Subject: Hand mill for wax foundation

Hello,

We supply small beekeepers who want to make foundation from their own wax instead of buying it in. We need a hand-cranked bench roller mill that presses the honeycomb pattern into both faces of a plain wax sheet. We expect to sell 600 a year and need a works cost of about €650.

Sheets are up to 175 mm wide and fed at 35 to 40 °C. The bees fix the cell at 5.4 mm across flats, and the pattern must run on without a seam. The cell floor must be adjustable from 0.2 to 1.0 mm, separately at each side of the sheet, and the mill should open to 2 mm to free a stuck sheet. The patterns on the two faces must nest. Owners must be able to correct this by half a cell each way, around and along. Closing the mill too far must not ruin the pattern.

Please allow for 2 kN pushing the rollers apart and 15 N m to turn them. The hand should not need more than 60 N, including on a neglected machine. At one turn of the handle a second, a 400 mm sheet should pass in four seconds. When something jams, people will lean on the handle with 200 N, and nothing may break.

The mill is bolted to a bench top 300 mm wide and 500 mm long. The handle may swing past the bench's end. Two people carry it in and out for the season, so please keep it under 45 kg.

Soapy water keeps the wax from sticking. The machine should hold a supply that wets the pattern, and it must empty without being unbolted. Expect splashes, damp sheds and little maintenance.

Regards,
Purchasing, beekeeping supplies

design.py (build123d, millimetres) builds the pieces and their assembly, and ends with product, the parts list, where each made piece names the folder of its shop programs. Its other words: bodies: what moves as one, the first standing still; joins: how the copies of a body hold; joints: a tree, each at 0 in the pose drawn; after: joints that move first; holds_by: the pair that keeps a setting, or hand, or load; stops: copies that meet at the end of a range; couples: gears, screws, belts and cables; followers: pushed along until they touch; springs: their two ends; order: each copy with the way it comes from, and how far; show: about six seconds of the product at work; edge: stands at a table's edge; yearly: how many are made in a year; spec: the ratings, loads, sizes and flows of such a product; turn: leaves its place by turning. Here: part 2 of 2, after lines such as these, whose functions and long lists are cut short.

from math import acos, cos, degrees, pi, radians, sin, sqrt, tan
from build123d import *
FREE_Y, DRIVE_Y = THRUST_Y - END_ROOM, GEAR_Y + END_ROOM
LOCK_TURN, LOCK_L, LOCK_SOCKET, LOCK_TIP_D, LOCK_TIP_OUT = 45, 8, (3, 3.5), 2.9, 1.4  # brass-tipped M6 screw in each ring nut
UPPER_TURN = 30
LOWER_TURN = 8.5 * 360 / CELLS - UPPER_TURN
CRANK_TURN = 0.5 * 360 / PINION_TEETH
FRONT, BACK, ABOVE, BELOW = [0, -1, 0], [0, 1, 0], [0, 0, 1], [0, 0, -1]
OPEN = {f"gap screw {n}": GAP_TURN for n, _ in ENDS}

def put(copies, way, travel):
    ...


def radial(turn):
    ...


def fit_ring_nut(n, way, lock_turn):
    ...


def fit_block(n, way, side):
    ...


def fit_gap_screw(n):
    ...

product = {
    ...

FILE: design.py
    "order": [
        {"put": ["Frame-1"]},
        put("Drain plug-1", FRONT, 20),  # with thread tape
        {"group": "lower roller", "steps": [
            {"put": ["Lower shaft-1"]}, put("Roller key-1", radial(LOWER_TURN), 15), put("Roller sleeve-1", FRONT, 350),  # its bore packed with grease
            *fit_ring_nut(1, FRONT, LOWER_TURN - LOCK_TURN), *fit_ring_nut(2, BACK, LOWER_TURN + LOCK_TURN),
            *fit_block(1, FRONT, 1), *fit_block(2, BACK, -1),
            put("Gear key-1", radial(LOWER_TURN), 10), put("Lower timing gear-1", FRONT, 30)]},  # pressed up to a feeler gauge for the end float
        put("@lower roller", ABOVE, 180),
        put([f"Lift spring-{n}" for n in (1, 2, 3, 4)], ABOVE, 110),
        {"group": "upper roller", "steps": [
            {"put": ["Upper shaft-1"]}, put("Roller key-2", radial(UPPER_TURN), 15), put("Roller sleeve-2", BACK, 350),
            *fit_block(3, FRONT, -1), *fit_block(4, BACK, 1),
            put("Gear key-2", radial(UPPER_TURN), 10), put("Reduction gear-1", BACK, 30)]},
        put("@upper roller", ABOVE, 100),
        put(["Cap-1", "Cap-2"], ABOVE, 20),
        put([f"Cap bolt-{n}" for n in (1, 2, 3, 4)], ABOVE, 30),
        {"group": "upper gear", "steps": [{"put": ["Upper timing gear-1"]}, put("Drive lug-1", FRONT, 25)]},
        put("@upper gear", FRONT, 45), put("Phasing block-1", FRONT, 25),  # slid up to a feeler gauge for the end float
        put(["Set screw-1", "Phasing screw-1"], radial(UPPER_TURN + 180), 25),  # set, hub and collar screws and the spindle take threadlocker
        put(["Set screw-2", "Phasing screw-2"], radial(UPPER_TURN), 25),
        {"group": "pinion", "steps": [{"put": ["Pinion-1"]}, put("Pinion bush-1", FRONT, 30), put("Pinion bush-2", BACK, 30)]},
        put("@pinion", BACK, 70), put("Crank arm-1", BACK, 45), put("Hub screw-1", radial(CRANK_TURN), 25),
        put("Collar-1", BACK, 20), put("Collar screw-1", radial(LOWER_TURN), 15),
        {"group": "grip", "steps": [{"put": ["Spindle-1"]}, put("Grip-1", FRONT, 125)]},
        put("@grip", BACK, 30),
        # until now the springs hold the upper roller against the caps; the screws bring it down on trial wax as the register is set
        *fit_gap_screw(1), *fit_gap_screw(2),
        put("Timing cover-1", FRONT, 60), put(["Cover screw-1", "Cover screw-2"], FRONT, 70),
    ],
    "show": [
        {"move": {"crank": 720}, "seconds": 4, "steady": True},
        {"move": OPEN, "seconds": 1},
        {"move": dict.fromkeys(OPEN, 0), "seconds": 1},
    ],
    "edge": [0, 1, DRIVE_Y],  # the crank swings beyond the bench's end
    "spec": {
        "size": [250, None, None], "grams": 38000,
        # torque and rolling force are estimates for warm wax
        "work": [{"drive": "crank", "by": "hand", "out": "lower roller", "newtons": 15000}],
        "loads": [{"joint": "upper roller", "newton_metres": 15}, {"joint": "crank", "newtons": 200},
                  {"on": "Roller sleeve-2", "newtons": 2000, "way": ABOVE}, {"on": "Roller sleeve-1", "newtons": 2000, "way": BELOW}],
    },
}
